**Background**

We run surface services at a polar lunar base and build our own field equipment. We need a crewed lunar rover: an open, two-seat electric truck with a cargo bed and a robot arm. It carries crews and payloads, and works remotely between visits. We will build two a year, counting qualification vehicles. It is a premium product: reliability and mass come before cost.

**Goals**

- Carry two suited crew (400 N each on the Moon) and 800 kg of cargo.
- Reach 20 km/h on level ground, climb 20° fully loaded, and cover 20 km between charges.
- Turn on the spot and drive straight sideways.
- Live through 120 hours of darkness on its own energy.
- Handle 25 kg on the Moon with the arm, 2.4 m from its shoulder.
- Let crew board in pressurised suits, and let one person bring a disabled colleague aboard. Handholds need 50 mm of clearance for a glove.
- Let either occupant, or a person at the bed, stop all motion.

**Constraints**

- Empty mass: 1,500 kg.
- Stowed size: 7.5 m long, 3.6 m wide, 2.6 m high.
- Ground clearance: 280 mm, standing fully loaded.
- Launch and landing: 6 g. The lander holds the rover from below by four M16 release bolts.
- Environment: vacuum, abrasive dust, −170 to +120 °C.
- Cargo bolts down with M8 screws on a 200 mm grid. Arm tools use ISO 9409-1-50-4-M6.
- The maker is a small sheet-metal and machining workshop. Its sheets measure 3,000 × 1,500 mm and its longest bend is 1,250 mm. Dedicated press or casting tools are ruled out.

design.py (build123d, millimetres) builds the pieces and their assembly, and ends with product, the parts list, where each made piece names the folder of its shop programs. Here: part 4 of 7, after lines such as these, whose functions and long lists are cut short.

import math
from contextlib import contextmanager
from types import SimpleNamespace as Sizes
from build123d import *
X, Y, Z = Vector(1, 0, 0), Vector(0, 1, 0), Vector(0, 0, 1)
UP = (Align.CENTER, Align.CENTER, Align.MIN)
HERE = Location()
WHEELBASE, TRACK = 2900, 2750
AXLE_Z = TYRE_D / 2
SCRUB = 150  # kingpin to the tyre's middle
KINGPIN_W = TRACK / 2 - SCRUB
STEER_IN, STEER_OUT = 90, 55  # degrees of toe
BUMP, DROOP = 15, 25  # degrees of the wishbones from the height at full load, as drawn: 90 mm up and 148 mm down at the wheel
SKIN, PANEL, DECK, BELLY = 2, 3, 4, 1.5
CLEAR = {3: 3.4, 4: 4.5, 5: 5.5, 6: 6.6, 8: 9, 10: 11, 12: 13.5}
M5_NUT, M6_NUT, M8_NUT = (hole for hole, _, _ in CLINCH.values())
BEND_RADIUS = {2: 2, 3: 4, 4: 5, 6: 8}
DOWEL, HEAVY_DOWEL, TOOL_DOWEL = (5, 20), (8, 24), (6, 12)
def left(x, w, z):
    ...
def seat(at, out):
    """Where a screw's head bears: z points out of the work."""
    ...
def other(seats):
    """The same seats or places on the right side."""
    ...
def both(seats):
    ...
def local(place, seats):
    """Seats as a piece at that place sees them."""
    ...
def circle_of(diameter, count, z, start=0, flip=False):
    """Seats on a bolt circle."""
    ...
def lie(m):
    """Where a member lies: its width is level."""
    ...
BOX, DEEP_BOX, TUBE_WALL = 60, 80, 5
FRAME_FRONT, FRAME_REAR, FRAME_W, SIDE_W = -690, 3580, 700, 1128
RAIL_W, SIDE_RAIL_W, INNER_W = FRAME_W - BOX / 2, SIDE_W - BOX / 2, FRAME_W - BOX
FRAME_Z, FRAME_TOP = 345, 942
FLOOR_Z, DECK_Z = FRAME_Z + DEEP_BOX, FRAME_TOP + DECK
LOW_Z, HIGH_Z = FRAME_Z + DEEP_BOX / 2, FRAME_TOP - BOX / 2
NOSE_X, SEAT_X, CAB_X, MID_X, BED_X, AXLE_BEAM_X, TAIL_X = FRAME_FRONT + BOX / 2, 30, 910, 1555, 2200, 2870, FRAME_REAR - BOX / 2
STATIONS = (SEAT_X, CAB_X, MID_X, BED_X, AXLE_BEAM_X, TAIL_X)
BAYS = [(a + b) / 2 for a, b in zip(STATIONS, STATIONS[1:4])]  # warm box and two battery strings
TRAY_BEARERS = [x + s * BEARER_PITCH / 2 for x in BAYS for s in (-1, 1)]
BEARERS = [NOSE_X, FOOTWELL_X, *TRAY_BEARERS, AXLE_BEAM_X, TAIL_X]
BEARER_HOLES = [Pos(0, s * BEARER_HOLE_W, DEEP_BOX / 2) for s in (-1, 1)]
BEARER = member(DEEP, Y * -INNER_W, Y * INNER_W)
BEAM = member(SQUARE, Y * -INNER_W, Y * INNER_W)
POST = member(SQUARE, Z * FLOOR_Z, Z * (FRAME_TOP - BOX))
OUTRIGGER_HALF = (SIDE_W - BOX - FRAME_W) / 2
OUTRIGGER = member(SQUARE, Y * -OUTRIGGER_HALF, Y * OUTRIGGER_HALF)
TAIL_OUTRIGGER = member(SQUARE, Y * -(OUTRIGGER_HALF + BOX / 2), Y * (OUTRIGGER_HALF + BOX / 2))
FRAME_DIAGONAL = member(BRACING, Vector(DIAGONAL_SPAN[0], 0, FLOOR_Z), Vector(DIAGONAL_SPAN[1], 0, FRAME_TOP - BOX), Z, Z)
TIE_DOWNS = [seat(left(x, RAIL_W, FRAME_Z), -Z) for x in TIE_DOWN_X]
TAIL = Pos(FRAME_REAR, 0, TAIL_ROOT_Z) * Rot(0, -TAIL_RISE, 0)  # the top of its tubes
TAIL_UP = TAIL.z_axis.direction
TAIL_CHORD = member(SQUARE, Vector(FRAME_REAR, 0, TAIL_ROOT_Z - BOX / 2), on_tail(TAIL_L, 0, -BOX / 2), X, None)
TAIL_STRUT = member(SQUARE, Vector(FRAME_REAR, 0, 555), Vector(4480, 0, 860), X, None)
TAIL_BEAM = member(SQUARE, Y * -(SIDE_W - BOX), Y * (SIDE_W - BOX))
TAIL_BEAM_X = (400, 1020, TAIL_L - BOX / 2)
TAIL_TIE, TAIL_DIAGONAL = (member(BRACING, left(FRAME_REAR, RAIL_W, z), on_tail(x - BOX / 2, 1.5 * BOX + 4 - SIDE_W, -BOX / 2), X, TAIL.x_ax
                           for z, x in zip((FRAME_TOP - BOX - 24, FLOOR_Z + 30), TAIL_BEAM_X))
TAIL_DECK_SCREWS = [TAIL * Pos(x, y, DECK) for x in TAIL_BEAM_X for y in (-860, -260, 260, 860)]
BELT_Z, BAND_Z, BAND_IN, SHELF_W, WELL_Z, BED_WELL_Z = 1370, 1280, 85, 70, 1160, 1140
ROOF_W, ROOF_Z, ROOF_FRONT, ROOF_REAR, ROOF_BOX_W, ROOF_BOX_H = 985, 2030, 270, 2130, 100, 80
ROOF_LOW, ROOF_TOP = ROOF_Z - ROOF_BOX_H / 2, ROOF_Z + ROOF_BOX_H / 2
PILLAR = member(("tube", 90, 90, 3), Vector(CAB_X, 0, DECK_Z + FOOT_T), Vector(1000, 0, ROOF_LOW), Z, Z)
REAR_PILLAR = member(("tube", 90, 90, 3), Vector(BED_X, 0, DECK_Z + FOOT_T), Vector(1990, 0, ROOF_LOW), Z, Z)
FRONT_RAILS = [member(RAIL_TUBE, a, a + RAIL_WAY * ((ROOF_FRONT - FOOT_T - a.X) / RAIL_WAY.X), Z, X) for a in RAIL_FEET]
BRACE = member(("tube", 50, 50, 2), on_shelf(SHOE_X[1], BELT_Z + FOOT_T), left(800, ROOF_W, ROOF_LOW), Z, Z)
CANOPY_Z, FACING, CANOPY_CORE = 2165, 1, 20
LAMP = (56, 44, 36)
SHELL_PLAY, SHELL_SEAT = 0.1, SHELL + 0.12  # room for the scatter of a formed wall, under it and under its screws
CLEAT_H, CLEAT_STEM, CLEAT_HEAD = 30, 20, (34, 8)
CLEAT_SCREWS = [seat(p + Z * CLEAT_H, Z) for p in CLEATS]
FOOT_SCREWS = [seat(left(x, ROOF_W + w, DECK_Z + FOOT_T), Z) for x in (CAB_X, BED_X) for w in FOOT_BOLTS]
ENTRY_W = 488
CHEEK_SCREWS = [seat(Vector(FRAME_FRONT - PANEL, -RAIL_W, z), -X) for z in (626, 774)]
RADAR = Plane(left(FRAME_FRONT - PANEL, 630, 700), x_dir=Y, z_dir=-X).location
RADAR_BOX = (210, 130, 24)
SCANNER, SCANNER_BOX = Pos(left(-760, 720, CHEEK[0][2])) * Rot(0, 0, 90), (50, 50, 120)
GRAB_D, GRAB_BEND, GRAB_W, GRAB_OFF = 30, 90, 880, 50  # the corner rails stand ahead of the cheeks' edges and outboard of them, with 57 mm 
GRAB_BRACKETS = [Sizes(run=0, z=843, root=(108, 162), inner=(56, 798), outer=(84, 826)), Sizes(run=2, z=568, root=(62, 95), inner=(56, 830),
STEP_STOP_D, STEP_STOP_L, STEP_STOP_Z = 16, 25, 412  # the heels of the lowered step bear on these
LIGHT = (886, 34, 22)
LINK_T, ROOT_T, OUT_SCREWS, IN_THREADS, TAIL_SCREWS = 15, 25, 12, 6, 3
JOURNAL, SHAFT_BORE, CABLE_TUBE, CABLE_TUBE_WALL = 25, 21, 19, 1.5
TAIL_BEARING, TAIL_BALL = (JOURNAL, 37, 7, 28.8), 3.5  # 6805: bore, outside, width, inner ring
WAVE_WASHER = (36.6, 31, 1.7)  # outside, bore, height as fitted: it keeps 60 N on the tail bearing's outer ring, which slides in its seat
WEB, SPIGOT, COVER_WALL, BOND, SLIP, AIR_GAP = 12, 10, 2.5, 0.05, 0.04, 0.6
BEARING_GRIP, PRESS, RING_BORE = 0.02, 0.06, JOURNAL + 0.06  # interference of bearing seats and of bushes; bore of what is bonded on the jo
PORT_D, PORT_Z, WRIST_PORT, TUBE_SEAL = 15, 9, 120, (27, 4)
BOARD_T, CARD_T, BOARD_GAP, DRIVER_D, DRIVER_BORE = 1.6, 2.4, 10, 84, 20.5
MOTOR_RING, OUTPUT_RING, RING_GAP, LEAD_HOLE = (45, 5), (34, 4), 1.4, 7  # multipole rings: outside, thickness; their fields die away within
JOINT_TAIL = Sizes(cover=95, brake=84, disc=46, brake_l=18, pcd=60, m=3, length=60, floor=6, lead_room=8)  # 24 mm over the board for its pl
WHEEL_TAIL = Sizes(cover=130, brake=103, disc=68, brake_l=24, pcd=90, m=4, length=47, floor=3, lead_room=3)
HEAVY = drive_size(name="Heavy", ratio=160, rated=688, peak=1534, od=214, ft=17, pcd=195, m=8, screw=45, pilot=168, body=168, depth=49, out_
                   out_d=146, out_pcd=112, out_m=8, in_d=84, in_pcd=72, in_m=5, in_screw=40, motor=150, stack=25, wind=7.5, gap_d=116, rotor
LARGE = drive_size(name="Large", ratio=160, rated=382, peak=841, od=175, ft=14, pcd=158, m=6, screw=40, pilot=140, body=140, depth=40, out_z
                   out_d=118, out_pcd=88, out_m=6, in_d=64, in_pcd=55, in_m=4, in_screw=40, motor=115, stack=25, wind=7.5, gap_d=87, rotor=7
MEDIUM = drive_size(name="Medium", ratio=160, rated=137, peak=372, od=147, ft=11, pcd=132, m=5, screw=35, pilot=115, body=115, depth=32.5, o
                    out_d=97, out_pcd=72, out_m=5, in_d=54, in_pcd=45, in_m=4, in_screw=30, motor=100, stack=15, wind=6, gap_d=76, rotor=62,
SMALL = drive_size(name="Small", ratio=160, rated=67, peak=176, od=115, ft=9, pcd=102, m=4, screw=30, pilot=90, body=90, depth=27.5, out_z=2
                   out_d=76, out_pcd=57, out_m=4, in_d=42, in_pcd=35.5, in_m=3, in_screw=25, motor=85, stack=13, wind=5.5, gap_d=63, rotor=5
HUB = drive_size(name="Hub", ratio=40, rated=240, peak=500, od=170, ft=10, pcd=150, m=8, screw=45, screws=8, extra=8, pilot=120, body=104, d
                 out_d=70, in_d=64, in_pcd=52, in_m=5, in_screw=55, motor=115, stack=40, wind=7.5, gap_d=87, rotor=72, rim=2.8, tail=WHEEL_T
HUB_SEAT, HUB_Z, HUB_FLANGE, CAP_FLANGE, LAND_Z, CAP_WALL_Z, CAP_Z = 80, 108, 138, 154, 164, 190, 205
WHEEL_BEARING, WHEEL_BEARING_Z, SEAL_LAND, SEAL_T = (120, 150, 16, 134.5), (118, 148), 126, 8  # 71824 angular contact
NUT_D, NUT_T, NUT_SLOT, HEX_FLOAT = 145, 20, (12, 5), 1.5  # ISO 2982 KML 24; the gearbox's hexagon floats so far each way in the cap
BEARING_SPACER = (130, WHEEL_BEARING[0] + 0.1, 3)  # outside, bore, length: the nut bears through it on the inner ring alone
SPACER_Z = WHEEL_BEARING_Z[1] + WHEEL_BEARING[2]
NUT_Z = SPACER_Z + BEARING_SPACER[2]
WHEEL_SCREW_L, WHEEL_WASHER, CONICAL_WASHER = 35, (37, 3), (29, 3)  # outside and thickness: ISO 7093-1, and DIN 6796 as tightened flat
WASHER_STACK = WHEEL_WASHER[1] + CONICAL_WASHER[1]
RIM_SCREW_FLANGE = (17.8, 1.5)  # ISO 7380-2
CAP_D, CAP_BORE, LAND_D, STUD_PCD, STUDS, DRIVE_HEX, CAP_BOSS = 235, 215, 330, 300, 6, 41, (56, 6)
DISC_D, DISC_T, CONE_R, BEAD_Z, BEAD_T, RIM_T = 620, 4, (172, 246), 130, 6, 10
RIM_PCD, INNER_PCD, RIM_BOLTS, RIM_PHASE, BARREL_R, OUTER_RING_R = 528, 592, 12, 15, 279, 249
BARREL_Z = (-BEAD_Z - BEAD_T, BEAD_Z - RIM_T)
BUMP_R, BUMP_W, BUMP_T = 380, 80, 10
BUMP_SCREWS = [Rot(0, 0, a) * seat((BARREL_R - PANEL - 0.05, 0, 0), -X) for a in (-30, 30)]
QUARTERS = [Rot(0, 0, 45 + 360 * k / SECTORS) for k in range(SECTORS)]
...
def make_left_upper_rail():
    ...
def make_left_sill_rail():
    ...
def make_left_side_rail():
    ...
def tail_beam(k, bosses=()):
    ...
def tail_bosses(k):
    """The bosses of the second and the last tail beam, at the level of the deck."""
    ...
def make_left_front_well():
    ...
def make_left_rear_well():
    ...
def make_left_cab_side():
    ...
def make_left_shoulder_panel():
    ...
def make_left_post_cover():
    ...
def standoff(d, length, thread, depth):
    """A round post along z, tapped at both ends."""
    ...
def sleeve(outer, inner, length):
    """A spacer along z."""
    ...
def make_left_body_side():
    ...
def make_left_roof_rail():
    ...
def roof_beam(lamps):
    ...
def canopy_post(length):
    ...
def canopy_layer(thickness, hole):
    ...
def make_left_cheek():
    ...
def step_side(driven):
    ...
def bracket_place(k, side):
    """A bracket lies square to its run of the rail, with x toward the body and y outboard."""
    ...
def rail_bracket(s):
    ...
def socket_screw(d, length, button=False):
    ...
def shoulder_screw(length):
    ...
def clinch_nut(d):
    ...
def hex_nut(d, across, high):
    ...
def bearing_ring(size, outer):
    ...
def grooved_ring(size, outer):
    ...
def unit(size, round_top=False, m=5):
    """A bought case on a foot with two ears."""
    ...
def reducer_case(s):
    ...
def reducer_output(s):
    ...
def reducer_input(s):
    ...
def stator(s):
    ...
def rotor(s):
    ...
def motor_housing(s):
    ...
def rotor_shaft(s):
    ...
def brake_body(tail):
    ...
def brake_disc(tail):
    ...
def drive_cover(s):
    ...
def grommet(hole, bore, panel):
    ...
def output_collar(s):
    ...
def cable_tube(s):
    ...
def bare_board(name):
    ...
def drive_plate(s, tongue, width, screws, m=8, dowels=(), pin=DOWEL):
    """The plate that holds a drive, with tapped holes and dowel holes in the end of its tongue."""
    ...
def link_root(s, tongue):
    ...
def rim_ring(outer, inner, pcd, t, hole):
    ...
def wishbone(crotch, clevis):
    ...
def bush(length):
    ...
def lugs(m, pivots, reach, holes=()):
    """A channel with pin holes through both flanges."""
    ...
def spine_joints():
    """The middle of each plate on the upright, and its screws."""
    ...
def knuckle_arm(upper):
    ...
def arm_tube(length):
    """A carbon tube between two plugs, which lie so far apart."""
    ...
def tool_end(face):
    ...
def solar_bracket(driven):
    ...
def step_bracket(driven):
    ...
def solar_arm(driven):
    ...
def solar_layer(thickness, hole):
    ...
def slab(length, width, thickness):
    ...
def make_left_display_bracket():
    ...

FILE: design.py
def make_rescue_ramp():
    section = [Vector(s * RAMP_W / 2, 0, z) for s, z in ((-1, RAMP_H), (-1, 0), (1, 0), (1, RAMP_H))]
    facets = strip(section, Y * RAMP_L / 2)
    either = lambda seats: [Pos(s * p.position.X, abs(p.position.Y), SKIN) for p in local(RAMP, seats) for s in (-1, 1) if abs(p.position.X) < RAMP_W / 2 and p.position.Y > 0]
    with BuildPart() as ramp:  # one half; the two are welded end to end
        fold(SKIN, -Z, facets[1], facets[0], facets[2])
        drill(either(RAMP_SCREWS), CLEAR[8])
        drill(either(TAIL_DECK_SCREWS), 14)
    return ramp.part


def make_ramp_hook():
    knee, down = Vector(0, RAMP_L / 2 + HOOK_REACH, SKIN), Y.rotate(Axis.X, -HOOK_ANGLE)
    section = [Vector(0, RAMP_L / 2 - HOOK_LAP, SKIN), knee, knee + down * HOOK_LIP]
    with BuildPart() as hook:
        fold(DECK, -Z, *strip([p - X * HOOK_W / 2 for p in section], X * HOOK_W))
        with BuildSketch(Plane(knee + down * KEYHOLE_AT, x_dir=X, z_dir=X.cross(down))):
            with Locations(*((p.position.Y + KEYHOLE_SLIDE, 0) for p in TAIL_CLEATS)):
                Circle(CLEAT_HEAD[0] / 2 + 2)
                with Locations((-KEYHOLE_SLIDE / 2, 0)):
                    SlotCenterToCenter(KEYHOLE_SLIDE, CLEAT_STEM + 1)
        extrude(amount=DECK, mode=Mode.SUBTRACT)
    return hook.part


def tray_ways(ways, ends=(-1, 1)):
    return [seat((s * TRAY_L / 2, way, TRAY_WAY_Z), X * s) for s in ends for way in ways]


def tray(t, mounts, ways):
    """A floor at z = 0 with two walls; mounts and ways: the holes of floor and walls, as (seats, diameter)."""
    x, y = TRAY_L / 2, TRAY_W / 2
    floor = [Vector(a * x, b * (y + TRAY_EAR), -t) for a, b in ((-1, -1), (1, -1), (1, 1), (-1, 1))]
    half = [(TRAY_GUSSET[0], -t), TRAY_GUSSET, (y, TRAY_H - t)]
    wall = lambda s: [Vector(s * x, w, z) for w, z in half] + [Vector(s * x, -w, z) for w, z in half[::-1]]
    with BuildPart() as pan:
        fold(t, -Z, floor, wall(1), wall(-1))
        drill(TRAY_BOLTS, CLEAR[8])
        for seats, d in [(LID_SCREWS, M5_NUT), *mounts]:
            drill([Pos(s.position.X, s.position.Y, 0) for s in seats], d)
        for seats, d in ways:
            drill(seats, d, t)
    return pan.part


def make_battery_tray():
    return tray(DECK, [([s for at in MODULES for s in feet(at, MODULE)], M6_NUT), (feet(*CONTACTOR) + feet(*FUSE), M5_NUT), ([MONITOR * s for s in board_holes("Battery monitor")], 3)], [(tray_ways(TRAY_WAYS[-1:], (-1,)), TRAY_WAY)])


def make_warm_tray():
    return tray(PANEL, [([s for _, at, size in WARM_BOX for s in feet(at, size)], M5_NUT), ([at * s for name, at in WARM_BOARDS for s in board_holes(name)], 3)],
                [(tray_ways(TRAY_WAYS), TRAY_WAY), (PIPE_PORTS, CABLE_HOLE)])


def make_tray_lid():
    y, x = TRAY_W / 2 + SKIN, TRAY_L / 2 - DECK - BEND_RADIUS[DECK] - 1
    half = [(y + TRAY_EAR - SKIN, SKIN), (y, SKIN), (y, TRAY_H)]
    facets = strip([Vector(-x, -w, z) for w, z in half] + [Vector(-x, w, z) for w, z in half[::-1]], X * 2 * x)
    with BuildPart() as lid:
        fold(SKIN, Z, facets[2], facets[1], facets[0], *facets[3:])
        drill(TRAY_BOLTS, CLEAR[8])
        drill(LID_SCREWS, CLEAR[5])
    return lid.part


def make_cell_module():
    with BuildPart() as module:
        add(unit(MODULE, m=6))
        for s in (-1, 1):
            with Locations((POLE[0], s * POLE[1], MODULE[2])):
                Cylinder(14, POLE_H, align=UP)
            drill([Pos(POLE[0], s * POLE[1], MODULE[2] + POLE_H)], 8, 16)
    return module.part


def make_busbar():
    span = MODULE_PITCH - 2 * POLE[1]
    with BuildPart() as bar:
        with BuildSketch():
            SlotCenterToCenter(span, BUSBAR_W, rotation=90)
        extrude(amount=PANEL)
        drill([Pos(0, s * span / 2, PANEL) for s in (-1, 1)], CLEAR[8])
    return bar.part


def make_right_lower_rail():
    return mirror(make_left_lower_rail(), Plane.XZ)


def make_right_upper_rail():
    return mirror(make_left_upper_rail(), Plane.XZ)


def make_right_sill_rail():
    return mirror(make_left_sill_rail(), Plane.XZ)


def make_right_side_rail():
    return mirror(make_left_side_rail(), Plane.XZ)


def make_right_roof_rail():
    return mirror(make_left_roof_rail(), Plane.XZ)


def make_beam():
    return sawn(BEAM)


def make_post():
    return sawn(POST)


def make_outrigger():
    return sawn(OUTRIGGER)


def make_tail_outrigger():
    return sawn(TAIL_OUTRIGGER)


def make_tail_chord():
    return sawn(TAIL_CHORD)


def make_tail_strut():
    return sawn(TAIL_STRUT)


def make_frame_diagonal():
    return sawn(FRAME_DIAGONAL)


def make_left_tail_tie():
    return sawn(TAIL_TIE)


def make_right_tail_tie():
    return mirror(make_left_tail_tie(), Plane.XZ)


def make_left_tail_diagonal():
    return sawn(TAIL_DIAGONAL)


def make_right_tail_diagonal():
    return mirror(make_left_tail_diagonal(), Plane.XZ)


def make_front_pillar():
    return sawn(PILLAR)


def make_rear_pillar():
    return sawn(REAR_PILLAR)


def make_column():
    return sawn(COLUMN)


def make_tail_beam():
    return tail_beam(0)


def make_pedestal_beam():
    return tail_beam(1, tail_bosses(1))


def make_end_beam():
    return tail_beam(2, tail_bosses(2))


def make_roof_beam():
    return roof_beam(False)


def make_lamp_beam():
    return roof_beam(True)


def make_tool_case():
    return sawn(TOOL_TUBE, [(feet(lie(TOOL_TUBE) * CAMERA, CAMERA_BOX), M5_NUT), ([lie(TOOL_TUBE) * CAMERA], 9)])


def make_left_outer_rail_tube():
    return sawn(FRONT_RAILS[0])


def make_right_outer_rail_tube():
    return mirror(make_left_outer_rail_tube(), Plane.XZ)


def make_left_inner_rail_tube():
    return sawn(FRONT_RAILS[1])


def make_right_inner_rail_tube():
    return mirror(make_left_inner_rail_tube(), Plane.XZ)


def make_left_brace():
    return sawn(BRACE)


def make_right_brace():
    return mirror(make_left_brace(), Plane.XZ)


def make_suspension_tower():
    return lugs(TOWER, (LOWER_Z - FRAME_Z, UPPER_Z - FRAME_Z), KINGPIN_W - FRAME_W - INNER_PIVOT)


def make_damper_mount():
    return lugs(DAMPER_MOUNT, (DAMPER_TOP - DAMPER_MOUNT.a.Z,), KINGPIN_W - FRAME_W - INNER_PIVOT)


def make_damper_clevis():
    return lugs(CLEVIS, (CLEVIS_L / 2,), DAMPER_Z - LOWER_Z - ARM_T / 2, CLEVIS_HOLES)


def make_right_front_well():
    return mirror(make_left_front_well(), Plane.XZ)


def make_right_rear_well():
    return mirror(make_left_rear_well(), Plane.XZ)


def make_right_cab_side():
    return mirror(make_left_cab_side(), Plane.XZ)


def make_right_shoulder_panel():
    return mirror(make_left_shoulder_panel(), Plane.XZ)


def make_right_post_cover():
    return mirror(make_left_post_cover(), Plane.XZ)


def make_right_body_side():
    return mirror(make_left_body_side(), Plane.XZ)


def make_right_cheek():
    return mirror(make_left_cheek(), Plane.XZ)


def make_right_display_bracket():
    return mirror(make_left_display_bracket(), Plane.XZ)


def make_driven_step_side():
    return step_side(True)


def make_idle_step_side():
    return step_side(False)


def make_upper_rail_bracket():
    return rail_bracket(GRAB_BRACKETS[0])


def make_lower_rail_bracket():
    return rail_bracket(GRAB_BRACKETS[1])


def make_outer_rim_ring():
    return rim_ring(BARREL_R, OUTER_RING_R, RIM_PCD, RIM_T, 8)


def make_inner_rim_ring():
    return rim_ring(DISC_D / 2, BARREL_R - PANEL, INNER_PCD, DISC_T, CLEAR[8])


def make_tool_back():
    return tool_end(False)


def make_tool_face():
    return tool_end(True)


def make_canopy_facing():
    return canopy_layer(FACING, CLEAR[8])


def make_panel_facing():
    return solar_layer(FACING, CLEAR[8])


def make_radiator():
    return slab(RADIATOR[0][1] - RADIATOR[0][0], RADIATOR[1][1] - RADIATOR[1][0], SKIN)


def make_canopy_core():
    return canopy_layer(CANOPY_CORE, 20.2)


def make_panel_core():
    return solar_layer(SOLAR_CORE, 20.2)


def make_lid_blanket():
    return slab(TRAY_L, TRAY_W + 2 * (SKIN + BLANKET), BLANKET)


def make_end_blanket():
    return slab(TRAY_L - 2 * DECK - 1, TRAY_H - 2 * PANEL, BLANKET)


def make_floor_blanket():
    with BuildPart() as blanket:
        Box(TRAY_L + 2 * BLANKET, 2 * INNER_W - 8, BLANKET, align=UP)
        drill([Pos(0, 0, BLANKET) * s for s in TRAY_BOLTS], 26)
    return blanket.part


def wall_blanket(ways=(), ports=()):
    """It lies on a tray's wall, with x across the tray and y up from its floor."""
    w = TRAY_W / 2 + SKIN + BLANKET
    with BuildPart() as blanket:
        block((-w, FLOOR_Z + BLANKET - TRAY_Z, 0), (w, TRAY_H + BLANKET, BLANKET))
        for places, d in ((ways, SOCKET_FLANGE[0] + 2), (ports, CABLE_HOLE + 10)):
            for x in places:
                drill([Pos(x, TRAY_WAY_Z, BLANKET)], d)
    return blanket.part


def make_wall_blanket():
    return wall_blanket()


def make_string_blanket():
    return wall_blanket(TRAY_WAYS[:1])


def make_front_blanket():
    return wall_blanket(TRAY_WAYS)


def make_rear_blanket():
    return wall_blanket(TRAY_WAYS, [p.position.Y for p in PIPE_PORTS])


def make_heat_block():
    return slab(*HEAT_BLOCK, BOARD_GAP - GAP_PAD)


def make_joint_fuse_board():
    return bare_board("Joint fuse board")


def make_house_fuse_board():
    return bare_board("House fuse board")


def make_coil_spring():
    return sleeve(SPRING_D, SPRING_D - 2 * SPRING_WIRE, SPRING_L)


def make_panel_stay():
    return standoff(16, BAND_IN + SHELF_W - SKIN, 5, 16)


def make_canopy_post():
    return canopy_post(CANOPY_Z - ROOF_TOP)


def make_ridge_post():
    return canopy_post(CANOPY_Z - ROOF_Z - BOX / 2)


def make_canopy_insert():
    return sleeve(20, CLEAR[8], CANOPY_CORE)


def make_panel_insert():
    return sleeve(20, CLEAR[8], SOLAR_CORE)


def make_tray_spacer():
    return sleeve(24, CLEAR[8], TRAY_LIFT - DECK)


def make_pivot_bush():
    return bush(BUSH_L)


def make_floating_bush():
    return bush(FLOATING_BUSH_L)


def make_hinge_bush():
    return bush(HINGE_BUSH_L)


def make_cap_boss():
    return sleeve(CAP_BOSS[0], CLEAR[10], CAP_BOSS[1])


def make_bearing_spacer():
    return sleeve(*BEARING_SPACER)


def make_washer_screw():
    with BuildPart() as screw:  # it stands on its two captive washers
        Cylinder(WHEEL_WASHER[0] / 2, WHEEL_WASHER[1], align=UP)
        with Locations((0, 0, WHEEL_WASHER[1])):
            Cylinder(CONICAL_WASHER[0] / 2, CONICAL_WASHER[1], align=UP)
        with Locations((0, 0, WASHER_STACK)):
            add(socket_screw(12, WHEEL_SCREW_L))
    return screw.part


def make_flange_screw():
    with BuildPart() as screw:
        add(socket_screw(8, 20, True))
        Cylinder(RIM_SCREW_FLANGE[0] / 2, RIM_SCREW_FLANGE[1], align=UP)
    return screw.part


def make_joint_cover():
    return drive_cover(LARGE)


def make_hub_cover():
    return drive_cover(HUB)


def make_upper_wishbone():
    return wishbone(UPPER_CROTCH, False)


def make_lower_wishbone():
    return wishbone(LOWER_CROTCH, True)


def make_steering_plate():
    return drive_plate(LARGE, SPINE_Y[0] + DADO, WING_W, WING_SCREWS, dowels=(0,))


def make_knuckle_top():
    return knuckle_arm(True)


def make_knuckle_foot():
    return knuckle_arm(False)


def make_shoulder_plate():
    return drive_plate(HEAVY, SHOULDER_RISE, KNUCKLE_W, KNUCKLE_SCREWS, dowels=SHOULDER_DOWELS, pin=HEAVY_DOWEL)


def make_upper_arm_root():
    return link_root(HEAVY, TONGUES["shoulder"])


def make_elbow_plate():
    return drive_plate(LARGE, TONGUES["elbow"] + PLUG_SLOT, TONGUE_W, PLUG_SCREWS)


def make_forearm_root():
    return link_root(LARGE, TONGUES["forearm"])


def make_pitch_plate():
    return drive_plate(SMALL, TONGUES["wrist"] + PLUG_SLOT, TONGUE_W, PLUG_SCREWS)


def make_wrist_plate():
    return drive_plate(SMALL, WRIST_RISE_Z, WRIST_W, WRIST_SCREWS, 6, WRIST_DOWELS)


def make_step_drive_bracket():
    return step_bracket(True)


def make_step_idle_bracket():
    return step_bracket(False)


def make_panel_drive_bracket():
    return solar_bracket(True)


def make_panel_idle_bracket():
    return solar_bracket(False)


def make_driven_panel_arm():
    return solar_arm(True)


def make_idle_panel_arm():
    return solar_arm(False)


def make_heavy_motor_housing():
    return motor_housing(HEAVY)


def make_heavy_rotor_shaft():
    return rotor_shaft(HEAVY)


def make_heavy_collar():
    return output_collar(HEAVY)


def make_heavy_cable_tube():
    return sawn(cable_tube(HEAVY))


def make_large_motor_housing():
    return motor_housing(LARGE)


def make_large_rotor_shaft():
    return rotor_shaft(LARGE)


def make_large_collar():
    return output_collar(LARGE)


def make_large_cable_tube():
    return sawn(cable_tube(LARGE))


def make_medium_motor_housing():
    return motor_housing(MEDIUM)


def make_medium_rotor_shaft():
    return rotor_shaft(MEDIUM)


def make_medium_collar():
    return output_collar(MEDIUM)


def make_medium_cable_tube():
    return sawn(cable_tube(MEDIUM))


def make_small_motor_housing():
    return motor_housing(SMALL)


def make_small_rotor_shaft():
    return rotor_shaft(SMALL)


def make_small_collar():
    return output_collar(SMALL)


def make_small_cable_tube():
    return sawn(cable_tube(SMALL))


def make_hub_motor_housing():
    return motor_housing(HUB)


def make_hub_rotor_shaft():
    return rotor_shaft(HUB)


def make_battery_monitor():
    return bare_board("Battery monitor")


def make_wheel_inverter():
    return bare_board("Wheel inverter")


def make_vehicle_computer():
    return bare_board("Vehicle computer")


def make_power_distributor():
    return bare_board("Power distributor")


def make_heavy_reducer_case():
    return reducer_case(HEAVY)


def make_heavy_reducer_output():
    return reducer_output(HEAVY)


def make_heavy_reducer_input():
    return reducer_input(HEAVY)


def make_heavy_stator():
    return stator(HEAVY)


def make_heavy_rotor():
    return rotor(HEAVY)


def make_large_reducer_case():
    return reducer_case(LARGE)


def make_large_reducer_output():
    return reducer_output(LARGE)


def make_large_reducer_input():
    return reducer_input(LARGE)


def make_large_stator():
    return stator(LARGE)


def make_large_rotor():
    return rotor(LARGE)


def make_medium_reducer_case():
    return reducer_case(MEDIUM)


def make_medium_reducer_output():
    return reducer_output(MEDIUM)


def make_medium_reducer_input():
    return reducer_input(MEDIUM)


def make_medium_stator():
    return stator(MEDIUM)


def make_medium_rotor():
    return rotor(MEDIUM)


def make_small_reducer_case():
    return reducer_case(SMALL)


def make_small_reducer_output():
    return reducer_output(SMALL)


def make_small_reducer_input():
    return reducer_input(SMALL)


def make_small_stator():
    return stator(SMALL)


def make_small_rotor():
    return rotor(SMALL)


def make_hub_reducer_case():
    return reducer_case(HUB)


def make_hub_reducer_input():
    return reducer_input(HUB)


def make_hub_stator():
    return stator(HUB)


def make_hub_rotor():
    return rotor(HUB)


def make_joint_brake_body():
    return brake_body(JOINT_TAIL)


def make_joint_brake_disc():
    return brake_disc(JOINT_TAIL)


def make_hub_brake_body():
    return brake_body(WHEEL_TAIL)


def make_hub_brake_disc():
    return brake_disc(WHEEL_TAIL)


def make_motor_magnet_ring():
    return sleeve(MOTOR_RING[0], RING_BORE, MOTOR_RING[1])


def make_output_magnet_ring():
    return sleeve(OUTPUT_RING[0], CABLE_TUBE + SLIP, OUTPUT_RING[1])


def make_tail_bearing_outer_ring():
    return grooved_ring(TAIL_BEARING, True)


def make_tail_bearing_inner_ring():
    return grooved_ring(TAIL_BEARING, False)


def make_kingpin_bearing_outer_ring():
    return bearing_ring(KINGPIN_BEARING, True)


def make_kingpin_bearing_inner_ring():
    return bearing_ring(KINGPIN_BEARING, False)


def make_wheel_bearing_outer_ring():
    return bearing_ring(WHEEL_BEARING, True)


def make_wheel_bearing_inner_ring():
    return bearing_ring(WHEEL_BEARING, False)


def make_hub_seal():
    return sleeve(WHEEL_BEARING[1], SEAL_LAND, SEAL_T)


def make_tube_seal():
    return sleeve(TUBE_SEAL[0], CABLE_TUBE, TUBE_SEAL[1])


def make_socket_nut():
    return sleeve(SOCKET_FLANGE[0] + 2, TRAY_WAY, 6)


def make_pivot_seal():
    return sleeve(PIVOT_SEAL_D, BUSH_D + PRESS, (LUG_GAP - EYE) / 2)


def make_kingpin_seal():
    return sleeve(*KINGPIN_SEAL, FOOT_PLATE_Z - LOWER_ARM_Z - LINK_T)


def make_cap_seal():
    return sleeve(CAP_BOSS[0], DRIVE_HEX + 8, HEX_FLOAT)


def make_gap_pad():
    return slab(*HEAT_BLOCK, GAP_PAD)


def make_flat_heat_pipe():
    return slab(*SPREADER)


def make_panel_grommet():
    return grommet(CABLE_HOLE, 24, PANEL)


def make_deck_grommet():
    return grommet(CABLE_HOLE, 24, DECK)


def make_stay_grommet():
    return grommet(CABLE_HOLE, 24, STAY_T)


def make_spindle_nut():
    with BuildPart() as nut:
        ring(NUT_D, WHEEL_BEARING[0], 0, NUT_T)
        with PolarLocations(NUT_D / 2, 4):
            Box(2 * NUT_SLOT[1], NUT_SLOT[0], NUT_T, align=UP, mode=Mode.SUBTRACT)
    return nut.part


def make_spring_collar():
    return sleeve(SPRING_D, COLLAR_THREAD, 12)


def make_pivot_bolt_20():
    return shoulder_screw(20)


def make_pivot_bolt_60():
    return shoulder_screw(60)


def make_pivot_bolt_80():
    return shoulder_screw(80)


def make_lock_nut_m12():
    return hex_nut(12, 18, 12)


def make_clinch_nut_m5():
    return clinch_nut(5)


def make_clinch_nut_m6():
    return clinch_nut(6)


def make_clinch_nut_m8():
    return clinch_nut(8)


def make_board_spacer():
    return sleeve(6, 3.2, BOARD_GAP)


def make_upper_arm_tube():
    return arm_tube(UPPER_ARM - TONGUES["shoulder"] - TONGUES["elbow"])


def make_forearm_tube():
    return arm_tube(FOREARM - TONGUES["forearm"] - TONGUES["wrist"])


def make_stop_button_ring():
    return sleeve(29, 22, 6)


def make_solar_laminate():
    return slab(*LAMINATE)


def make_light_bar():
    return unit(LIGHT)


def make_lamp():
    return unit(LAMP)


def make_radar():
    return unit(RADAR_BOX)


def make_laser_scanner():
    return unit(SCANNER_BOX, True)


def make_camera_mast():
    return unit(MAST_BOX)


def make_contactor():
    return unit(CONTACTOR[1])


def make_fuse():
    return unit(FUSE[1])


def make_joint_bus_converter():
    return unit(WARM_UNITS["Joint bus converter"][1])


def make_house_converter():
    return unit(WARM_UNITS["House converter"][1])


def make_solar_regulator():
    return unit(WARM_UNITS["Solar regulator"][1])


def make_radio():
    return unit(WARM_UNITS["Radio"][1])


def make_perception_computer():
    return unit(WARM_UNITS["Perception computer"][1])


def make_evaporator():
    with BuildPart() as evaporator:  # its service valve empties the two lines before they are cut
        add(unit(EVAPORATOR))
        with Locations((60, 0, EVAPORATOR[2])):
            Cylinder(7, 20, align=UP)
    return evaporator.part


def make_inertial_unit():
    return unit(INERTIAL_BOX)


# The assembly line: each copy is put in its place, on its body, in the order of building.
PLACES, BODIES, JOINS, STEPS = {}, {"chassis": []}, [], [[]]
JOINTS, LOOPS, COUPLES, DRIVES, STOPS, SPRINGS, CABLES, TYRES = [], [], [], [], [], [], [], []


def axis(place):
    return place.z_axis.direction


def frame(origin, x, z):
    return Plane(origin, x_dir=x, z_dir=z).location


def step(names, way, travel=40, **words):
    """way: where the pieces come from, or a list of moves from their place outward."""
    how = {"path": way} if isinstance(way, list) else {"from": way, "travel": travel}
    STEPS[-1].append({"put": names, **(words or (how if STEPS[-1] else {}))})


def copy(piece, place, body):
    PLACES.setdefault(piece, []).append(place)
    BODIES.setdefault(body, []).append(name := f"{piece}-{len(PLACES[piece])}")
    return name


def each(piece, places, way=Z, travel=40, body="chassis", **joins):
    """Copies that go in at one step; each is joined to the copies named."""
    names = [copy(piece, place, body) for place in places]
    step(names, way, travel)
    JOINS.extend([name, partner, kind] for kind, partners in joins.items() for partner in ([partners] if isinstance(partners, str) else partners) for name in names)
    return names


def put(piece, place=HERE, way=Z, travel=40, body="chassis", **joins):
    return each(piece, [place], way, travel, body, **joins)[0]


def together(parts, place, way=Z, travel=40):
    """The parts of one bought unit, as {piece: body}."""
    names = [copy(piece, place, body) for piece, body in parts.items()]
    step(names, way, travel)
    return names


def by_way(seats):
    ways = {}
    for at in seats:
        ways.setdefault(tuple(round(v, 5) for v in axis(at)), []).append(at)
    return ways.values()

def screws(size, seats, body="chassis", kind="Cap screw", then=None, deep=0):
    """Every screw goes in with vacuum-grade thread locker; then: the rest of its way out."""
    for places in by_way(seats):
        out, travel = axis(places[0]), int(size.partition("x")[2]) + 2 + deep
        each(f"{kind} {size}", places, [out * 3 * travel, then] if then else out, travel, body)


def buttons(seats, size="M5x10", body="chassis", then=None):
    screws(size, seats, body, "Button screw", then)


def clinch(sheet, d, seats, depth, body="chassis", then=None):
    """Presses nuts into the far face of a sheet, which lies so deep under the screws' seats."""
    for places in by_way([at * Pos(0, 0, -depth) * Rot(180, 0, 0) for at in seats]):
        each(f"Clinch nut M{d}", places, [axis(places[0]) * 5, then] if then else axis(places[0]), 5, body, press=sheet)


def grommets(piece, seats, body="chassis"):
    for places in by_way(seats):
        each(piece, places, axis(places[0]), 12, body)


@contextmanager
def bench(name, way, travel=100):
    """What is put inside is built aside, and then goes in as one."""
    STEPS.append([])
    yield
    steps = STEPS.pop()
    STEPS[-1].append({"group": name, "steps": steps})
    step([f"@{name}"], way, travel)


def hinge(name, on, moves, at, way, **words):
    JOINTS.append({"name": name, "type": "hinge", "on": on, "moves": moves, "at": at, "axis": way, **words})


def bearing(name, place, way, outer_body, inner_body, housing=None, shaft=None):
    """Its rings are pressed into the housing and onto the shaft that are named."""
    rings = together({f"{name} outer ring": outer_body, f"{name} inner ring": inner_body}, place, way, 120)
    JOINS.extend([pressed, on, "press"] for pressed, on in zip(rings, (housing, shaft)) if on)


def driver_place(s, at):
    return at * Pos(0, 0, s.board_z) * Rot(180, 0, 0)


def driver_plug(s, at, name):
    return driver_place(s, at) * Pos(*PLUGS["Joint driver"][name], BOARD_T + PLUG_H)


def dowels(size, seats, body, pressed_in):
    """Pins that reach along the seats' axes."""
    each("Dowel pin {}x{}".format(*size), seats, axis(seats[0]), size[1], body, press=pressed_in)


def fit_drive(s, name, at, fixed, moving, speed, turn=0, port=0, **words):
    """Builds a drive into the link plate under at; turn: the output's angle as drawn; port: that of the cover's cable way."""
    n, out, spinning, tail = s.name, axis(at), f"{name} rotor", s.tail
    output_at, back = at * Rot(0, 0, turn), at * Pos(0, 0, s.back_z)
    with bench(f"{name} reducer", out, 190):
        output, wave = copy(f"{n} reducer output", output_at, moving), copy(f"{n} reducer input", at, spinning)
        step([copy(f"{n} reducer case", at, fixed), output, wave], out)
        shaft = put(f"{n} rotor shaft", at * Rot(0, 0, port), -out, 20, spinning)
        screws(f"M{s.in_m}x{s.in_screw}", [at * p for p in circle_of(s.in_pcd, TAIL_SCREWS, s.heel_z, flip=True)], spinning)
        magnets = put(f"{n} rotor", at, -out, 110, spinning, glue=shaft)
        bearing("Tail bearing", at * Pos(0, 0, s.web_z - TAIL_BEARING[2]), -out, fixed, spinning, shaft=shaft)
    with bench(f"{name} motor", -out, 130):
        housing = put(f"{n} motor housing", at, body=fixed)
        put("Wave washer", at * Pos(0, 0, s.web_z - TAIL_BEARING[2] - WAVE_WASHER[2]), out, 120, fixed)
        winding = put(f"{n} stator", at, out, 90, fixed, glue=housing)
    wheel = at * Pos(0, 0, -HUB_SEAT)
    if s is HUB:
        spindle = put("Spindle", wheel, out, 130, fixed)
    screws(f"M{s.m}x{s.screw}", [at * p for p in flange_seats(s, s.ft + s.extra)], fixed)
    kind = "Hub" if s is HUB else "Joint"
    brake = "Light" if s is SMALL or s is MEDIUM else kind  # each brake slips below its reducer's peak torque
    JOINS.append([together({f"{brake} brake body": fixed, f"{brake} brake disc": spinning}, back * Rot(0, 0, port), -out, 50)[1], shaft, "glue"])
    behind, clocked = at * Pos(0, 0, s.brake_z), at * Rot(0, 0, port)
    if s is HUB:
        JOINS.append([together({"Resolver stator": fixed, "Resolver rotor": spinning}, behind, -out, 20)[1], shaft, "glue"])
        screws("M4x40", [behind * p for p in circle_of(tail.pcd, TAIL_SCREWS, -8, flip=True)], fixed)
    else:
        put("Motor magnet ring", at * Pos(0, 0, s.board_z + RING_GAP), -out, 20, spinning, glue=shaft)
        each("Driver spacer", [behind * p for p in circle_of(tail.pcd, TAIL_SCREWS, -BOARD_GAP)], -out, 20, fixed)
        put("Joint driver", driver_place(s, clocked), -out, 20, fixed)
        over = lambda spot, z: driver_place(s, clocked) * Pos(*spot, BOARD_T + z)
        hole, (motor_plug, brake_plug) = polar(tail.pcd / 2, -30), (PLUGS["Joint driver"][which] for which in ("motor", "brake"))
        cable(1.6, fixed, over(hole, 0), over(hole, MOTOR_PLUG_H + 6), over(motor_plug, MOTOR_PLUG_H + 6), over(motor_plug, MOTOR_PLUG_H))
        cable(1.6, fixed, over(hole, 0), *(over(spot, MOTOR_PLUG_H + 2) for spot in (hole, polar(22, -75), polar(28, -130), brake_plug)), over(brake_plug, PLUG_H))
        cable(5, fixed, clocked * Pos(tail.cover / 2 - 10, 3.5, s.port_z), driver_plug(s, clocked, "bus in"))  # the lead's own cores, out of their sheath
        screws("M3x40", [at * p for p in circle_of(tail.pcd, TAIL_SCREWS, s.board_z - BOARD_T, flip=True)], fixed, "Titanium screw")
        with bench(f"{name} cable tube", out, 230):
            collar = put(f"{n} collar", output_at * Pos(0, 0, s.out_z), body=moving, glue=output)
            pipe = put(f"{n} cable tube", at * Pos(0, 0, s.end_z), -out, 20, moving, glue=collar)
        put("Output magnet ring", at * Pos(0, 0, s.board_z - BOARD_T - RING_GAP - OUTPUT_RING[1]), -out, 20, moving, glue=pipe)
    with bench(f"{name} cover", -out, 65):
        cover, bush_at = put(f"{kind} cover", back * Rot(0, 0, port), body=fixed), clocked * seat((tail.cover / 2, 0, s.port_z), X)
        put("Port bush", bush_at, axis(bush_at), 10, fixed, press=cover)
        if s is not HUB:
            put("Tube seal", at * Pos(0, 0, s.end_z), -out, 10, fixed, press=cover)
    fork = clocked * lead_way(tail, s.web_z + 1.5)
    cable(6 if s is HUB else 4, fixed, fork, clocked * lead_way(tail, s.board_z - BOARD_T))
    for phase in (-6, 0, 6) if s is not HUB else ():  # the hub's end winding lies right over the lead's way
        cable(2, fixed, fork, clocked * lead_way(tail, s.stack_z - s.wind) * Pos((s.gap_d - tail.pcd) / 2 + 4, phase, 0))
    buttons([back * p for p in cover_seats(s)], "M4x10", fixed)
    hinge(name, fixed, moving, at.position, out, **words)
    hinge(spinning, fixed, spinning, at.position, out)
    COUPLES.append({"follows": spinning, "drive": name, "ratio": s.ratio * (1 if s is HUB else -1), "between": [wave, output], "unit": True})
    DRIVES.append({"joint": name, "by": [winding, magnets], "rated": s.rated, "peak": s.peak, "speed": speed, "brake": True})
    return spindle if s is HUB else output_at * Pos(0, 0, s.out_z)


SIDES = (("Left", -1, lambda seats: seats), ("Right", 1, other))
CORNERS = [Sizes(name=f"{end} {side.lower()}", side=s, toward=t, hand=-s * t, at=frame((x, s * KINGPIN_W, 0), X * -s, Z))
           for end, x, t in (("front", 0, 1), ("rear", WHEELBASE, -1)) for side, s, _ in SIDES]


def spot(c, x, y, z):
    """A point of a corner: x toward the vehicle's middle, y inward."""
    return (c.at * Pos(c.hand * x, y, z)).position


def facing(side):
    return Rot(0, 0, 180 * (side > 0))


def weld_frame():
    lower = [put("Left lower rail")]
    bearers = [put("Nose bearer" if x == NOSE_X else "Tray bearer" if x in TRAY_BEARERS else "Bearer", Pos(x, 0, LOW_Z) * lie(BEARER), Z, 90, weld=lower) for x in BEARERS]
    lower.append(put("Right lower rail", HERE, Y, weld=bearers))
    for x, bearer in zip(TRAY_BEARERS, bearers[2:]):
        each("Frame boss", [Pos(x, 0, LOW_Z + DECK) * p for p in BEARER_HOLES], weld=bearer)
    each("Step stop", both([seat(left(FRAME_FRONT, ENTRY_W + 1, STEP_STOP_Z), -X)]), -X, weld=bearers[0])
    upper, roots, end_posts = [], [], []
    for k, (side, s, _) in enumerate(SIDES):
        posts = each("Nose post", [Pos(NOSE_X, s * RAIL_W, 0) * lie(POST)], weld=lower[k]) + each("Post", [Pos(x, s * RAIL_W, 0) * lie(POST) for x in STATIONS], weld=lower[k])
        upper.append(put(f"{side} upper rail", weld=posts))
        end_posts.append(posts[-1])
        grab = [put(f"{name} rail bracket", bracket_place(j, s), Y * s, weld=on) for j, (name, on) in enumerate((("Upper", upper[k]), ("Lower", posts[0])))]
        put("Corner rail", Pos(0, 2 * GRAB_W * (s > 0), 0), Y * s, weld=grab)
    beams = [put({SEAT_X: "Seat beam", CAB_X: "Cab beam"}.get(x, "Beam"), Pos(x, 0, HIGH_Z) * lie(BEAM), Z, 70, weld=upper) for x in STATIONS]
    for beam, bosses in zip(beams, SEAT_BOSSES):
        each("Frame boss", bosses, weld=beam)
    for k, (side, s, of) in enumerate(SIDES):
        out = lambda x, z, reach=0: Pos(x, s * (FRAME_W + OUTRIGGER_HALF + reach), z) * facing(s)
        low = each("Outrigger", [out(x, FLOOR_Z - BOX / 2) * lie(OUTRIGGER) for x in (CAB_X, BED_X)], Y * s, weld=lower[k])
        high = each("Pillar outrigger", [out(x, HIGH_Z) * lie(OUTRIGGER) for x in (CAB_X, BED_X)], Y * s, weld=upper[k])
        rails = [put(f"{side} sill rail", HERE, Y * s, weld=low), put(f"{side} side rail", HERE, Y * s, weld=high)]
        for member_name, seats in ((high[0], FOOT_SCREWS[:2]), (high[1], FOOT_SCREWS[2:]), (rails[1], CLEAT_SCREWS)):
            each("Frame boss", [Pos(p.position.X, p.position.Y, DECK_Z) for p in of(seats)], weld=member_name)
        tail = [put("Tail outrigger", out(TAIL_X, z, BOX / 2) * lie(TAIL_OUTRIGGER), Y * s, weld=rail) for z, rail in ((FLOOR_Z - BOX / 2, lower[k]), (HIGH_Z, upper[k]))]
        posts = [put("Side post", Pos(x, s * SIDE_RAIL_W, 0) * facing(s) * lie(POST), Y * s, 70, weld=between) for x, between in ((CAB_X, rails), (BED_X, rails), (TAIL_X, tail))]
        along = Pos(0, s * SIDE_RAIL_W, 0)
        roots.append(put("Tail chord", along * lie(TAIL_CHORD), X, weld=[posts[2], tail[1]]))
        strut = put("Tail strut", along * lie(TAIL_STRUT), Y * s, 70, weld=posts[2])
        put("Tail gusset", Pos(0, s * SIDE_W + DECK * (s > 0), 0), Y * s, weld=[roots[k], strut])
        each("Tie down", of(TIE_DOWNS), -Z, weld=lower[k])
    beams = [put(name, TAIL * Pos(x, 0, -BOX / 2) * lie(TAIL_BEAM), TAIL_UP, 70, weld=roots) for name, x in zip(("Tail beam", "Pedestal beam", "End beam"), TAIL_BEAM_X)]
    for k in (1, 2):
        each("Frame boss", tail_bosses(k), TAIL_UP, weld=beams[k])
    for (side, s, of), post in zip(SIDES, end_posts):
        for name, m, beam in zip(("tie", "diagonal"), (TAIL_TIE, TAIL_DIAGONAL), beams):
            put(f"{side} tail {name}", of([lie(m)])[0], -Z, 600, weld=[post, beam])
    for c in CORNERS:
        k, on_rail = c.side > 0, lambda x, z: frame(spot(c, x, KINGPIN_W - FRAME_W, z), X * c.side, Z)
        c.mount = put("Damper mount", on_rail(DAMPER_X, DAMPER_MOUNT.a.Z), Y * c.side, weld=upper[k])
        c.towers = each("Suspension tower", [on_rail(x, FRAME_Z) for x in TOWER_X], Y * c.side, weld=[lower[k], upper[k]])
        c.socket = frame(spot(c, CORNER_SOCKET[0], KINGPIN_W - FRAME_W, CORNER_SOCKET[1]), X * c.toward, Y * c.side)
        put("Socket plate", c.socket, [Y * -c.side * 90, Z * 450], weld=c.towers[1])
        each("Tower rib", [on_rail(TOWER_X[0], z + dz) for z in (LOWER_Z, UPPER_Z) for dz in TOWER_RIBS], Y * c.side, 80, weld=c.towers[0])
    for k, (_, s, _) in enumerate(SIDES):
        each("Frame diagonal", [Pos(AXLE_BEAM_X, s * RAIL_W, 0) * facing(way) * lie(FRAME_DIAGONAL) for way in (-1, 1)], [Y * -s * 70, Z * 560], weld=[lower[k], upper[k]])
    return bearers[2:]


def fit_unit(piece, at, size, body="chassis", screw="M5x10", sheet=None, t=PANEL, travel=40):
    if sheet:
        clinch(sheet, 5, feet(at, size), UNIT_FOOT + t, body)
    name = put(piece, at, axis(at), travel, body)
    buttons(feet(at, size), screw, body)
    return name


def fit_board(name, at):
    each("Board spacer", [at * p * Pos(0, 0, -CARD_T - BOARD_GAP) for p in board_holes(name)])
    put(name, at, Z, BOX_LIFT)
    screws("M3x16", [at * p for p in board_holes(name)])


def fit_sockets(seats, t=PANEL):
    for places in by_way(seats):
        each("Bulkhead socket", places, axis(places[0]), 20)
        each("Socket nut", [p * Pos(0, 0, -t) * Rot(180, 0, 0) for p in places], [axis(places[0]) * -100, Z * 450])


def fit_plugs(seats):
    for places in by_way(seats):
        each("Harness plug", places, axis(places[0]), 12)


def fit_trays(bearers):
    for k, x in enumerate(BAYS):
        at, t = (Pos(x, 0, STRING_Z), DECK) if k else (Pos(x, 0, TRAY_Z), PANEL)
        sockets = [at * p for p in (tray_ways(TRAY_WAYS[-1:], (-1,)) if k else tray_ways(TRAY_WAYS))]
        put("Floor blanket", Pos(x, 0, FLOOR_Z), Z, 560, glue=bearers[2 * k:2 * k + 2])
        each("Tray spacer", [at * p * Pos(0, 0, DECK - SKIN - t - TRAY_LIFT) for p in TRAY_BOLTS])
        with bench(("warm box", "front string", "rear string")[k], Z, 560):
            pan = put("Battery tray" if k else "Warm tray", at)
            clinch(pan, 5, [at * p for p in LID_SCREWS], SKIN + t)
            fit_sockets(sockets, t)
            if k:
                clinch(pan, 6, [s for p in MODULES for s in feet(at * p, MODULE)], UNIT_FOOT + t)
                each("Cell module", [at * p for p in MODULES], Z, 260)
                buttons([s for p in MODULES for s in feet(at * p, MODULE)], "M6x16")
                bars = [at * p * Pos(POLE[0], MODULE_PITCH / 2, MODULE[2] + POLE_H) for p in MODULES[:-1]]
                each("Busbar", bars)
                buttons([bar * Pos(0, s * (MODULE_PITCH / 2 - POLE[1]), PANEL) for bar in bars for s in (-1, 1)], "M8x12")
                for name, (p, size) in (("Contactor", CONTACTOR), ("Fuse", FUSE)):
                    fit_unit(name, at * p, size, screw="M5x12", sheet=pan, t=t)
                fit_board("Battery monitor", at * MONITOR)
            else:
                for name, p in WARM_BOARDS:
                    if name == "Wheel inverter":
                        under = at * p * HEAT_BLOCK_AT
                        put("Gap pad", under * Pos(0, 0, BOARD_GAP - GAP_PAD), glue=put("Heat block", under, glue=pan))
                    fit_board(name, at * p)
                for name, p, size in WARM_BOX:
                    fit_unit(name, at * p, size, sheet=pan, travel=BOX_LIFT)
                each("Flat heat pipe", [at * Pos(along, 0, -PANEL - SPREADER[2]) for along in SPREADER_X], -Z, glue=pan)
                grommets("Panel grommet", [at * p for p in PIPE_PORTS])
                each("Box heater", [at * p for p in HEATERS], [X * 10, Z * 250], glue=pan)
            with bench(f"lid {k + 1}", Z, 260):
                lid = put("Tray lid", at)
                put("Lid blanket", at * Pos(0, 0, TRAY_H), glue=lid)
                for s in (-1, 1):
                    put("End blanket", at * frame((0, s * (TRAY_W / 2 + SKIN), TRAY_H / 2 + PANEL), X, Y * s), Y * s, glue=lid)
            buttons([at * p for p in LID_SCREWS])
            for name, s in zip(("String blanket", "Wall blanket") if k else ("Front blanket", "Rear blanket"), (-1, 1)):
                put(name, at * frame((s * TRAY_L / 2, 0, 0), Y * s, X * s), X * s, glue=pan)
        screws("M8x35", [at * p for p in TRAY_BOLTS], kind="Titanium screw")
        fit_plugs(sockets)


def pivot(at, way, length, body):
    """A shoulder screw whose head bears at that point, and its nut."""
    put(f"Pivot bolt {length}", seat(at, way), way, length + 20, body)
    put("Lock nut M12", seat(at - way * length, -way), -way, 20, body)


def fit_bush(piece, at, way, body, eye):
    """Presses a bush into an eye, and lays a felt round each of its ends."""
    put(piece, seat(at, X), way, 55, body, press=eye)
    for side in (X, -X):
        put("Pivot seal", seat(at + side * EYE / 2, side), side, 5, body, glue=eye)


def fit_corner(c):
    n, out, ahead = c.name, Y * c.side, X * -c.toward
    lower, upper, upright, knuckle, wheel, barrel, rod = (f"{n} {part}" for part in ("lower arm", "upper arm", "upright", "knuckle", "wheel", "damper barrel", "damper rod"))
    point, across = lambda x, y, z: spot(c, x, y, z), c.at.x_axis.direction
    lift_axis, wheel_at = X * c.side, frame(point(0, -SCRUB, AXLE_Z), -ahead, out)
    c.wheel_at = wheel_at
    top, eye = point(DAMPER_X, INNER_PIVOT, DAMPER_TOP), point(DAMPER_X, DAMPER_Y, DAMPER_Z)
    down = (eye - top).normalized()
    strut = frame(top, across, down)
    with bench(f"{n} damper", out, 60):
        cylinder, piston = together({"Damper barrel": barrel, "Damper rod": rod}, strut)
        spring = put("Coil spring", strut * Pos(0, 0, SPRING_Z), -down, 430)
        put("Spring collar", strut * Pos(0, 0, SPRING_Z - 12), -down, 115, barrel)
    pivot(top + ahead * CHANNEL[1] / 2, ahead, CHANNEL[1], "chassis")
    for name, body, z in (("Lower wishbone", lower, LOWER_Z), ("Upper wishbone", upper, UPPER_Z)):
        with bench(body, out, 60):
            arm = put(name, c.at * Pos(0, 0, z) * Rot(0, 180 * (c.hand < 0), 0), body=body)
            for piece, x, way in zip(("Pivot bush", "Floating bush"), TOWER_X, (ahead, -ahead)):
                fit_bush(piece, point(x, INNER_PIVOT, z), way, body, arm)
            if body == lower:
                put("Damper clevis", frame(point(DAMPER_X, DAMPER_Y + CLEVIS_L / 2, z + ARM_T / 2), across, out), body=body)
                screws("M8x25", [Pos(point(DAMPER_X + x, DAMPER_Y, z + ARM_T / 2 + CLEVIS.section[3])) for x in CLEVIS_HOLES], body)
        for x, way in zip(TOWER_X, (ahead, -ahead)):
            pivot(point(x, INNER_PIVOT, z) + way * CHANNEL[1] / 2, way, CHANNEL[1], "chassis")
    pivot(eye + ahead * CHANNEL[1] / 2, ahead, CHANNEL[1], lower)
    with bench(f"{n} corner unit", out, 80):
        steer = frame(point(0, 0, STEER_Z), -out, Z)
        put("Steering plate", steer, body=upright)
        output = fit_drive(LARGE, f"{n} steering", steer, upright, knuckle, 25, range=sorted((-c.hand * STEER_IN, c.hand * STEER_OUT)))
        with bench(f"{n} upright", -out):
            spine = put("Upright", c.at, body=upright)
            for z in (LOWER_Z, UPPER_Z):
                fit_bush("Pivot bush", point(0, OUTER_PIVOT, z), X, upright, spine)
            dowels(DOWEL, [seat(point(0, SPINE_Y[0] + DADO + DOWEL[1] / 2, z), out) for z, _ in spine_joints()], upright, spine)
        spine_seats = lambda z, places: [seat(point(x, SPINE_Y[1] - 8.5, z), -out) for x in places]
        screws("M8x45", spine_seats(*spine_joints()[0]), upright)
        with bench(f"{n} kingpin plate", out):
            holder = put("Kingpin plate", frame(point(0, 0, FOOT_PLATE_Z), -out, -Z), body=upright)
            bearing("Kingpin bearing", Pos(point(0, 0, FOOT_PLATE_Z)), -Z, upright, knuckle, holder)
        screws("M8x45", spine_seats(*spine_joints()[1]), upright)
        put("Knuckle top", output * Rot(0, 0, 180), body=knuckle)
        screws("M6x16", [output * p for p in output_seats(LARGE, LINK_T - 6.5)], knuckle)
        with bench(f"{n} hub drive", out, 180):
            put("Hub plate", frame(point(0, -SCRUB - HUB_SEAT, AXLE_Z), Z.cross(out), out), body=knuckle)
            spindle = fit_drive(HUB, wheel, wheel_at * Pos(0, 0, HUB_SEAT), knuckle, wheel, 850)
            with bench(f"{n} hub", out):
                hub = put("Wheel hub", wheel_at, body=wheel)
                for z, way in zip(WHEEL_BEARING_Z, (-out, out)):
                    bearing("Wheel bearing", wheel_at * Pos(0, 0, z), way, wheel, knuckle, hub, spindle)
                put("Hub seal", wheel_at * Pos(0, 0, HUB_Z), -out, 20, wheel, press=hub)
            put("Bearing spacer", wheel_at * Pos(0, 0, SPACER_Z), out, 50, knuckle)
            put("Spindle nut", wheel_at * Pos(0, 0, NUT_Z), out, 50, knuckle)
            cap = put("Hub cap", wheel_at, out, 60, wheel)
            put("Cap seal", wheel_at * Pos(0, 0, CAP_Z), out, 20, wheel, glue=cap)
            put("Cap boss", wheel_at * Pos(0, 0, CAP_Z + HEX_FLOAT), out, 20, wheel)
            buttons([wheel_at * Pos(0, 0, CAP_Z + HEX_FLOAT + CAP_BOSS[1])], "M10x25", wheel)
        screws("M8x30", [Pos(point(x, KNUCKLE_Y, UPPER_ARM_Z + LINK_T)) for x in KNUCKLE_SCREWS], knuckle)
        with bench(f"{n} knuckle foot", -Z):
            foot = put("Knuckle foot", frame(point(0, 0, LOWER_ARM_Z), out, Z), body=knuckle)
            put("Kingpin", Pos(point(0, 0, LOWER_ARM_Z)), body=knuckle, press=foot)
            put("Kingpin seal", Pos(point(0, 0, LOWER_ARM_Z + LINK_T)), body=knuckle, glue=foot)
        screws("M8x30", [seat(point(x, KNUCKLE_Y, LOWER_ARM_Z), -Z) for x in KNUCKLE_SCREWS], knuckle)
    for body, z in ((lower, LOWER_Z), (upper, UPPER_Z)):
        pivot(point(0, OUTER_PIVOT, z) + ahead * FORK / 2, ahead, FORK, body)
    put("Harness plug", c.socket, [out * 14, Z * 60, out * 240])
    hinge(f"{n} suspension", "chassis", lower, point(TOWER_X[0], INNER_PIVOT, LOWER_Z), lift_axis, range=[-DROOP, BUMP])
    hinge(upright, lower, upright, point(0, OUTER_PIVOT, LOWER_Z), lift_axis)
    hinge(upper, "chassis", upper, point(TOWER_X[0], INNER_PIVOT, UPPER_Z), lift_axis)
    hinge(barrel, "chassis", barrel, top, lift_axis)
    JOINTS.append({"name": rod, "type": "slide", "on": barrel, "moves": rod, "at": top + down * PISTON_Z, "axis": down, "range": STROKE})
    LOOPS.extend([{"between": [upper, upright], "at": point(0, OUTER_PIVOT, UPPER_Z), "axis": X}, {"between": [rod, lower], "at": eye, "axis": X}])
    STOPS.extend({"joint": f"{n} suspension", "at": a, "between": [piston, cylinder]} for a in (-DROOP, BUMP))
    SPRINGS.append({"copy": spring, "from": [barrel, top + down * SPRING_Z], "to": [rod, top + down * (SPRING_Z + SPRING_L)]})


def fit_wheel(c):
    at, out, wheel, knuckle = c.wheel_at, Y * c.side, f"{c.name} wheel", f"{c.name} knuckle"
    put("Fender stay", c.at, Z, 30, knuckle)
    grommets("Stay grommet", [c.at * STAY_WAY], knuckle)
    screws("M6x16", [c.at * Pos(x, y, UPPER_ARM_Z + LINK_T + STAY_T) for x, y in STAY_HOLES], knuckle)
    with bench(f"{wheel} and tyre", out, 380):
        TYRES.append([wheel, put("Spring tyre", at, body=wheel)])
        for k, quarter in enumerate(at * q for q in QUARTERS):
            with bench(f"{wheel} bump sector {k + 1}", [out * -(BUMP_W + 2), quarter.x_axis.direction * -275, out * -150]):
                web = put("Bump web", quarter, body=wheel)
                put("Bump shoe", quarter, quarter.x_axis.direction, 20, wheel, weld=web)
        for quarter in (at * q for q in QUARTERS):
            put("Bead clamp", quarter * Pos(0, 0, -BEAD_Z), [out * (RIM_T + 2), quarter.x_axis.direction * -220, out * -60], body=wheel)
        with bench(f"{wheel} rim", -out, 300):
            rim = put("Rim barrel", at, body=wheel)
            put("Outer rim ring", at * Pos(0, 0, BARREL_Z[1]), out, 20, wheel, weld=rim)
            put("Inner rim ring", at * Pos(0, 0, BARREL_Z[0] - DISC_T), -out, 20, wheel, weld=rim)
        buttons([at * q * p for q in QUARTERS for p in BUMP_SCREWS], "M6x16", wheel)
        buttons([at * p for p in circle_of(INNER_PCD, RIM_BOLTS, -BEAD_Z - BEAD_T - DISC_T, RIM_PHASE, True)], "M8x20", wheel)
        put("Wheel disc", at, out, 20, wheel)
        screws("M8x20", [at * p for p in circle_of(RIM_PCD, RIM_BOLTS, BEAD_Z + BEAD_T + DISC_T, RIM_PHASE)], wheel, "Flange screw")
    screws("M12x35", [at * p for p in circle_of(STUD_PCD, STUDS, LAND_Z + DISC_T)], wheel, "Washer screw")
    arch_at = frame(spot(c, 0, 0, AXLE_Z) + out * SHELL_PLAY, Z.cross(out), out)
    put("Fender", arch_at, out, 320, knuckle)
    buttons([arch_at * Rot(0, 0, a) * Pos(0, FENDER_SCREW_R, SHELL_SEAT) for a in FENDER_SCREW_ANGLES], body=knuckle)


def fit_cheeks():
    for side, s, of in SIDES:
        with bench(f"{side.lower()} cheek", -X, 300):
            cheek = put(f"{side} cheek")
            fit_unit("Radar", of([RADAR])[0], RADAR_BOX, sheet=cheek)
            fit_unit("Laser scanner", of([SCANNER])[0], SCANNER_BOX, sheet=cheek)
        buttons(of(CHEEK_SCREWS))
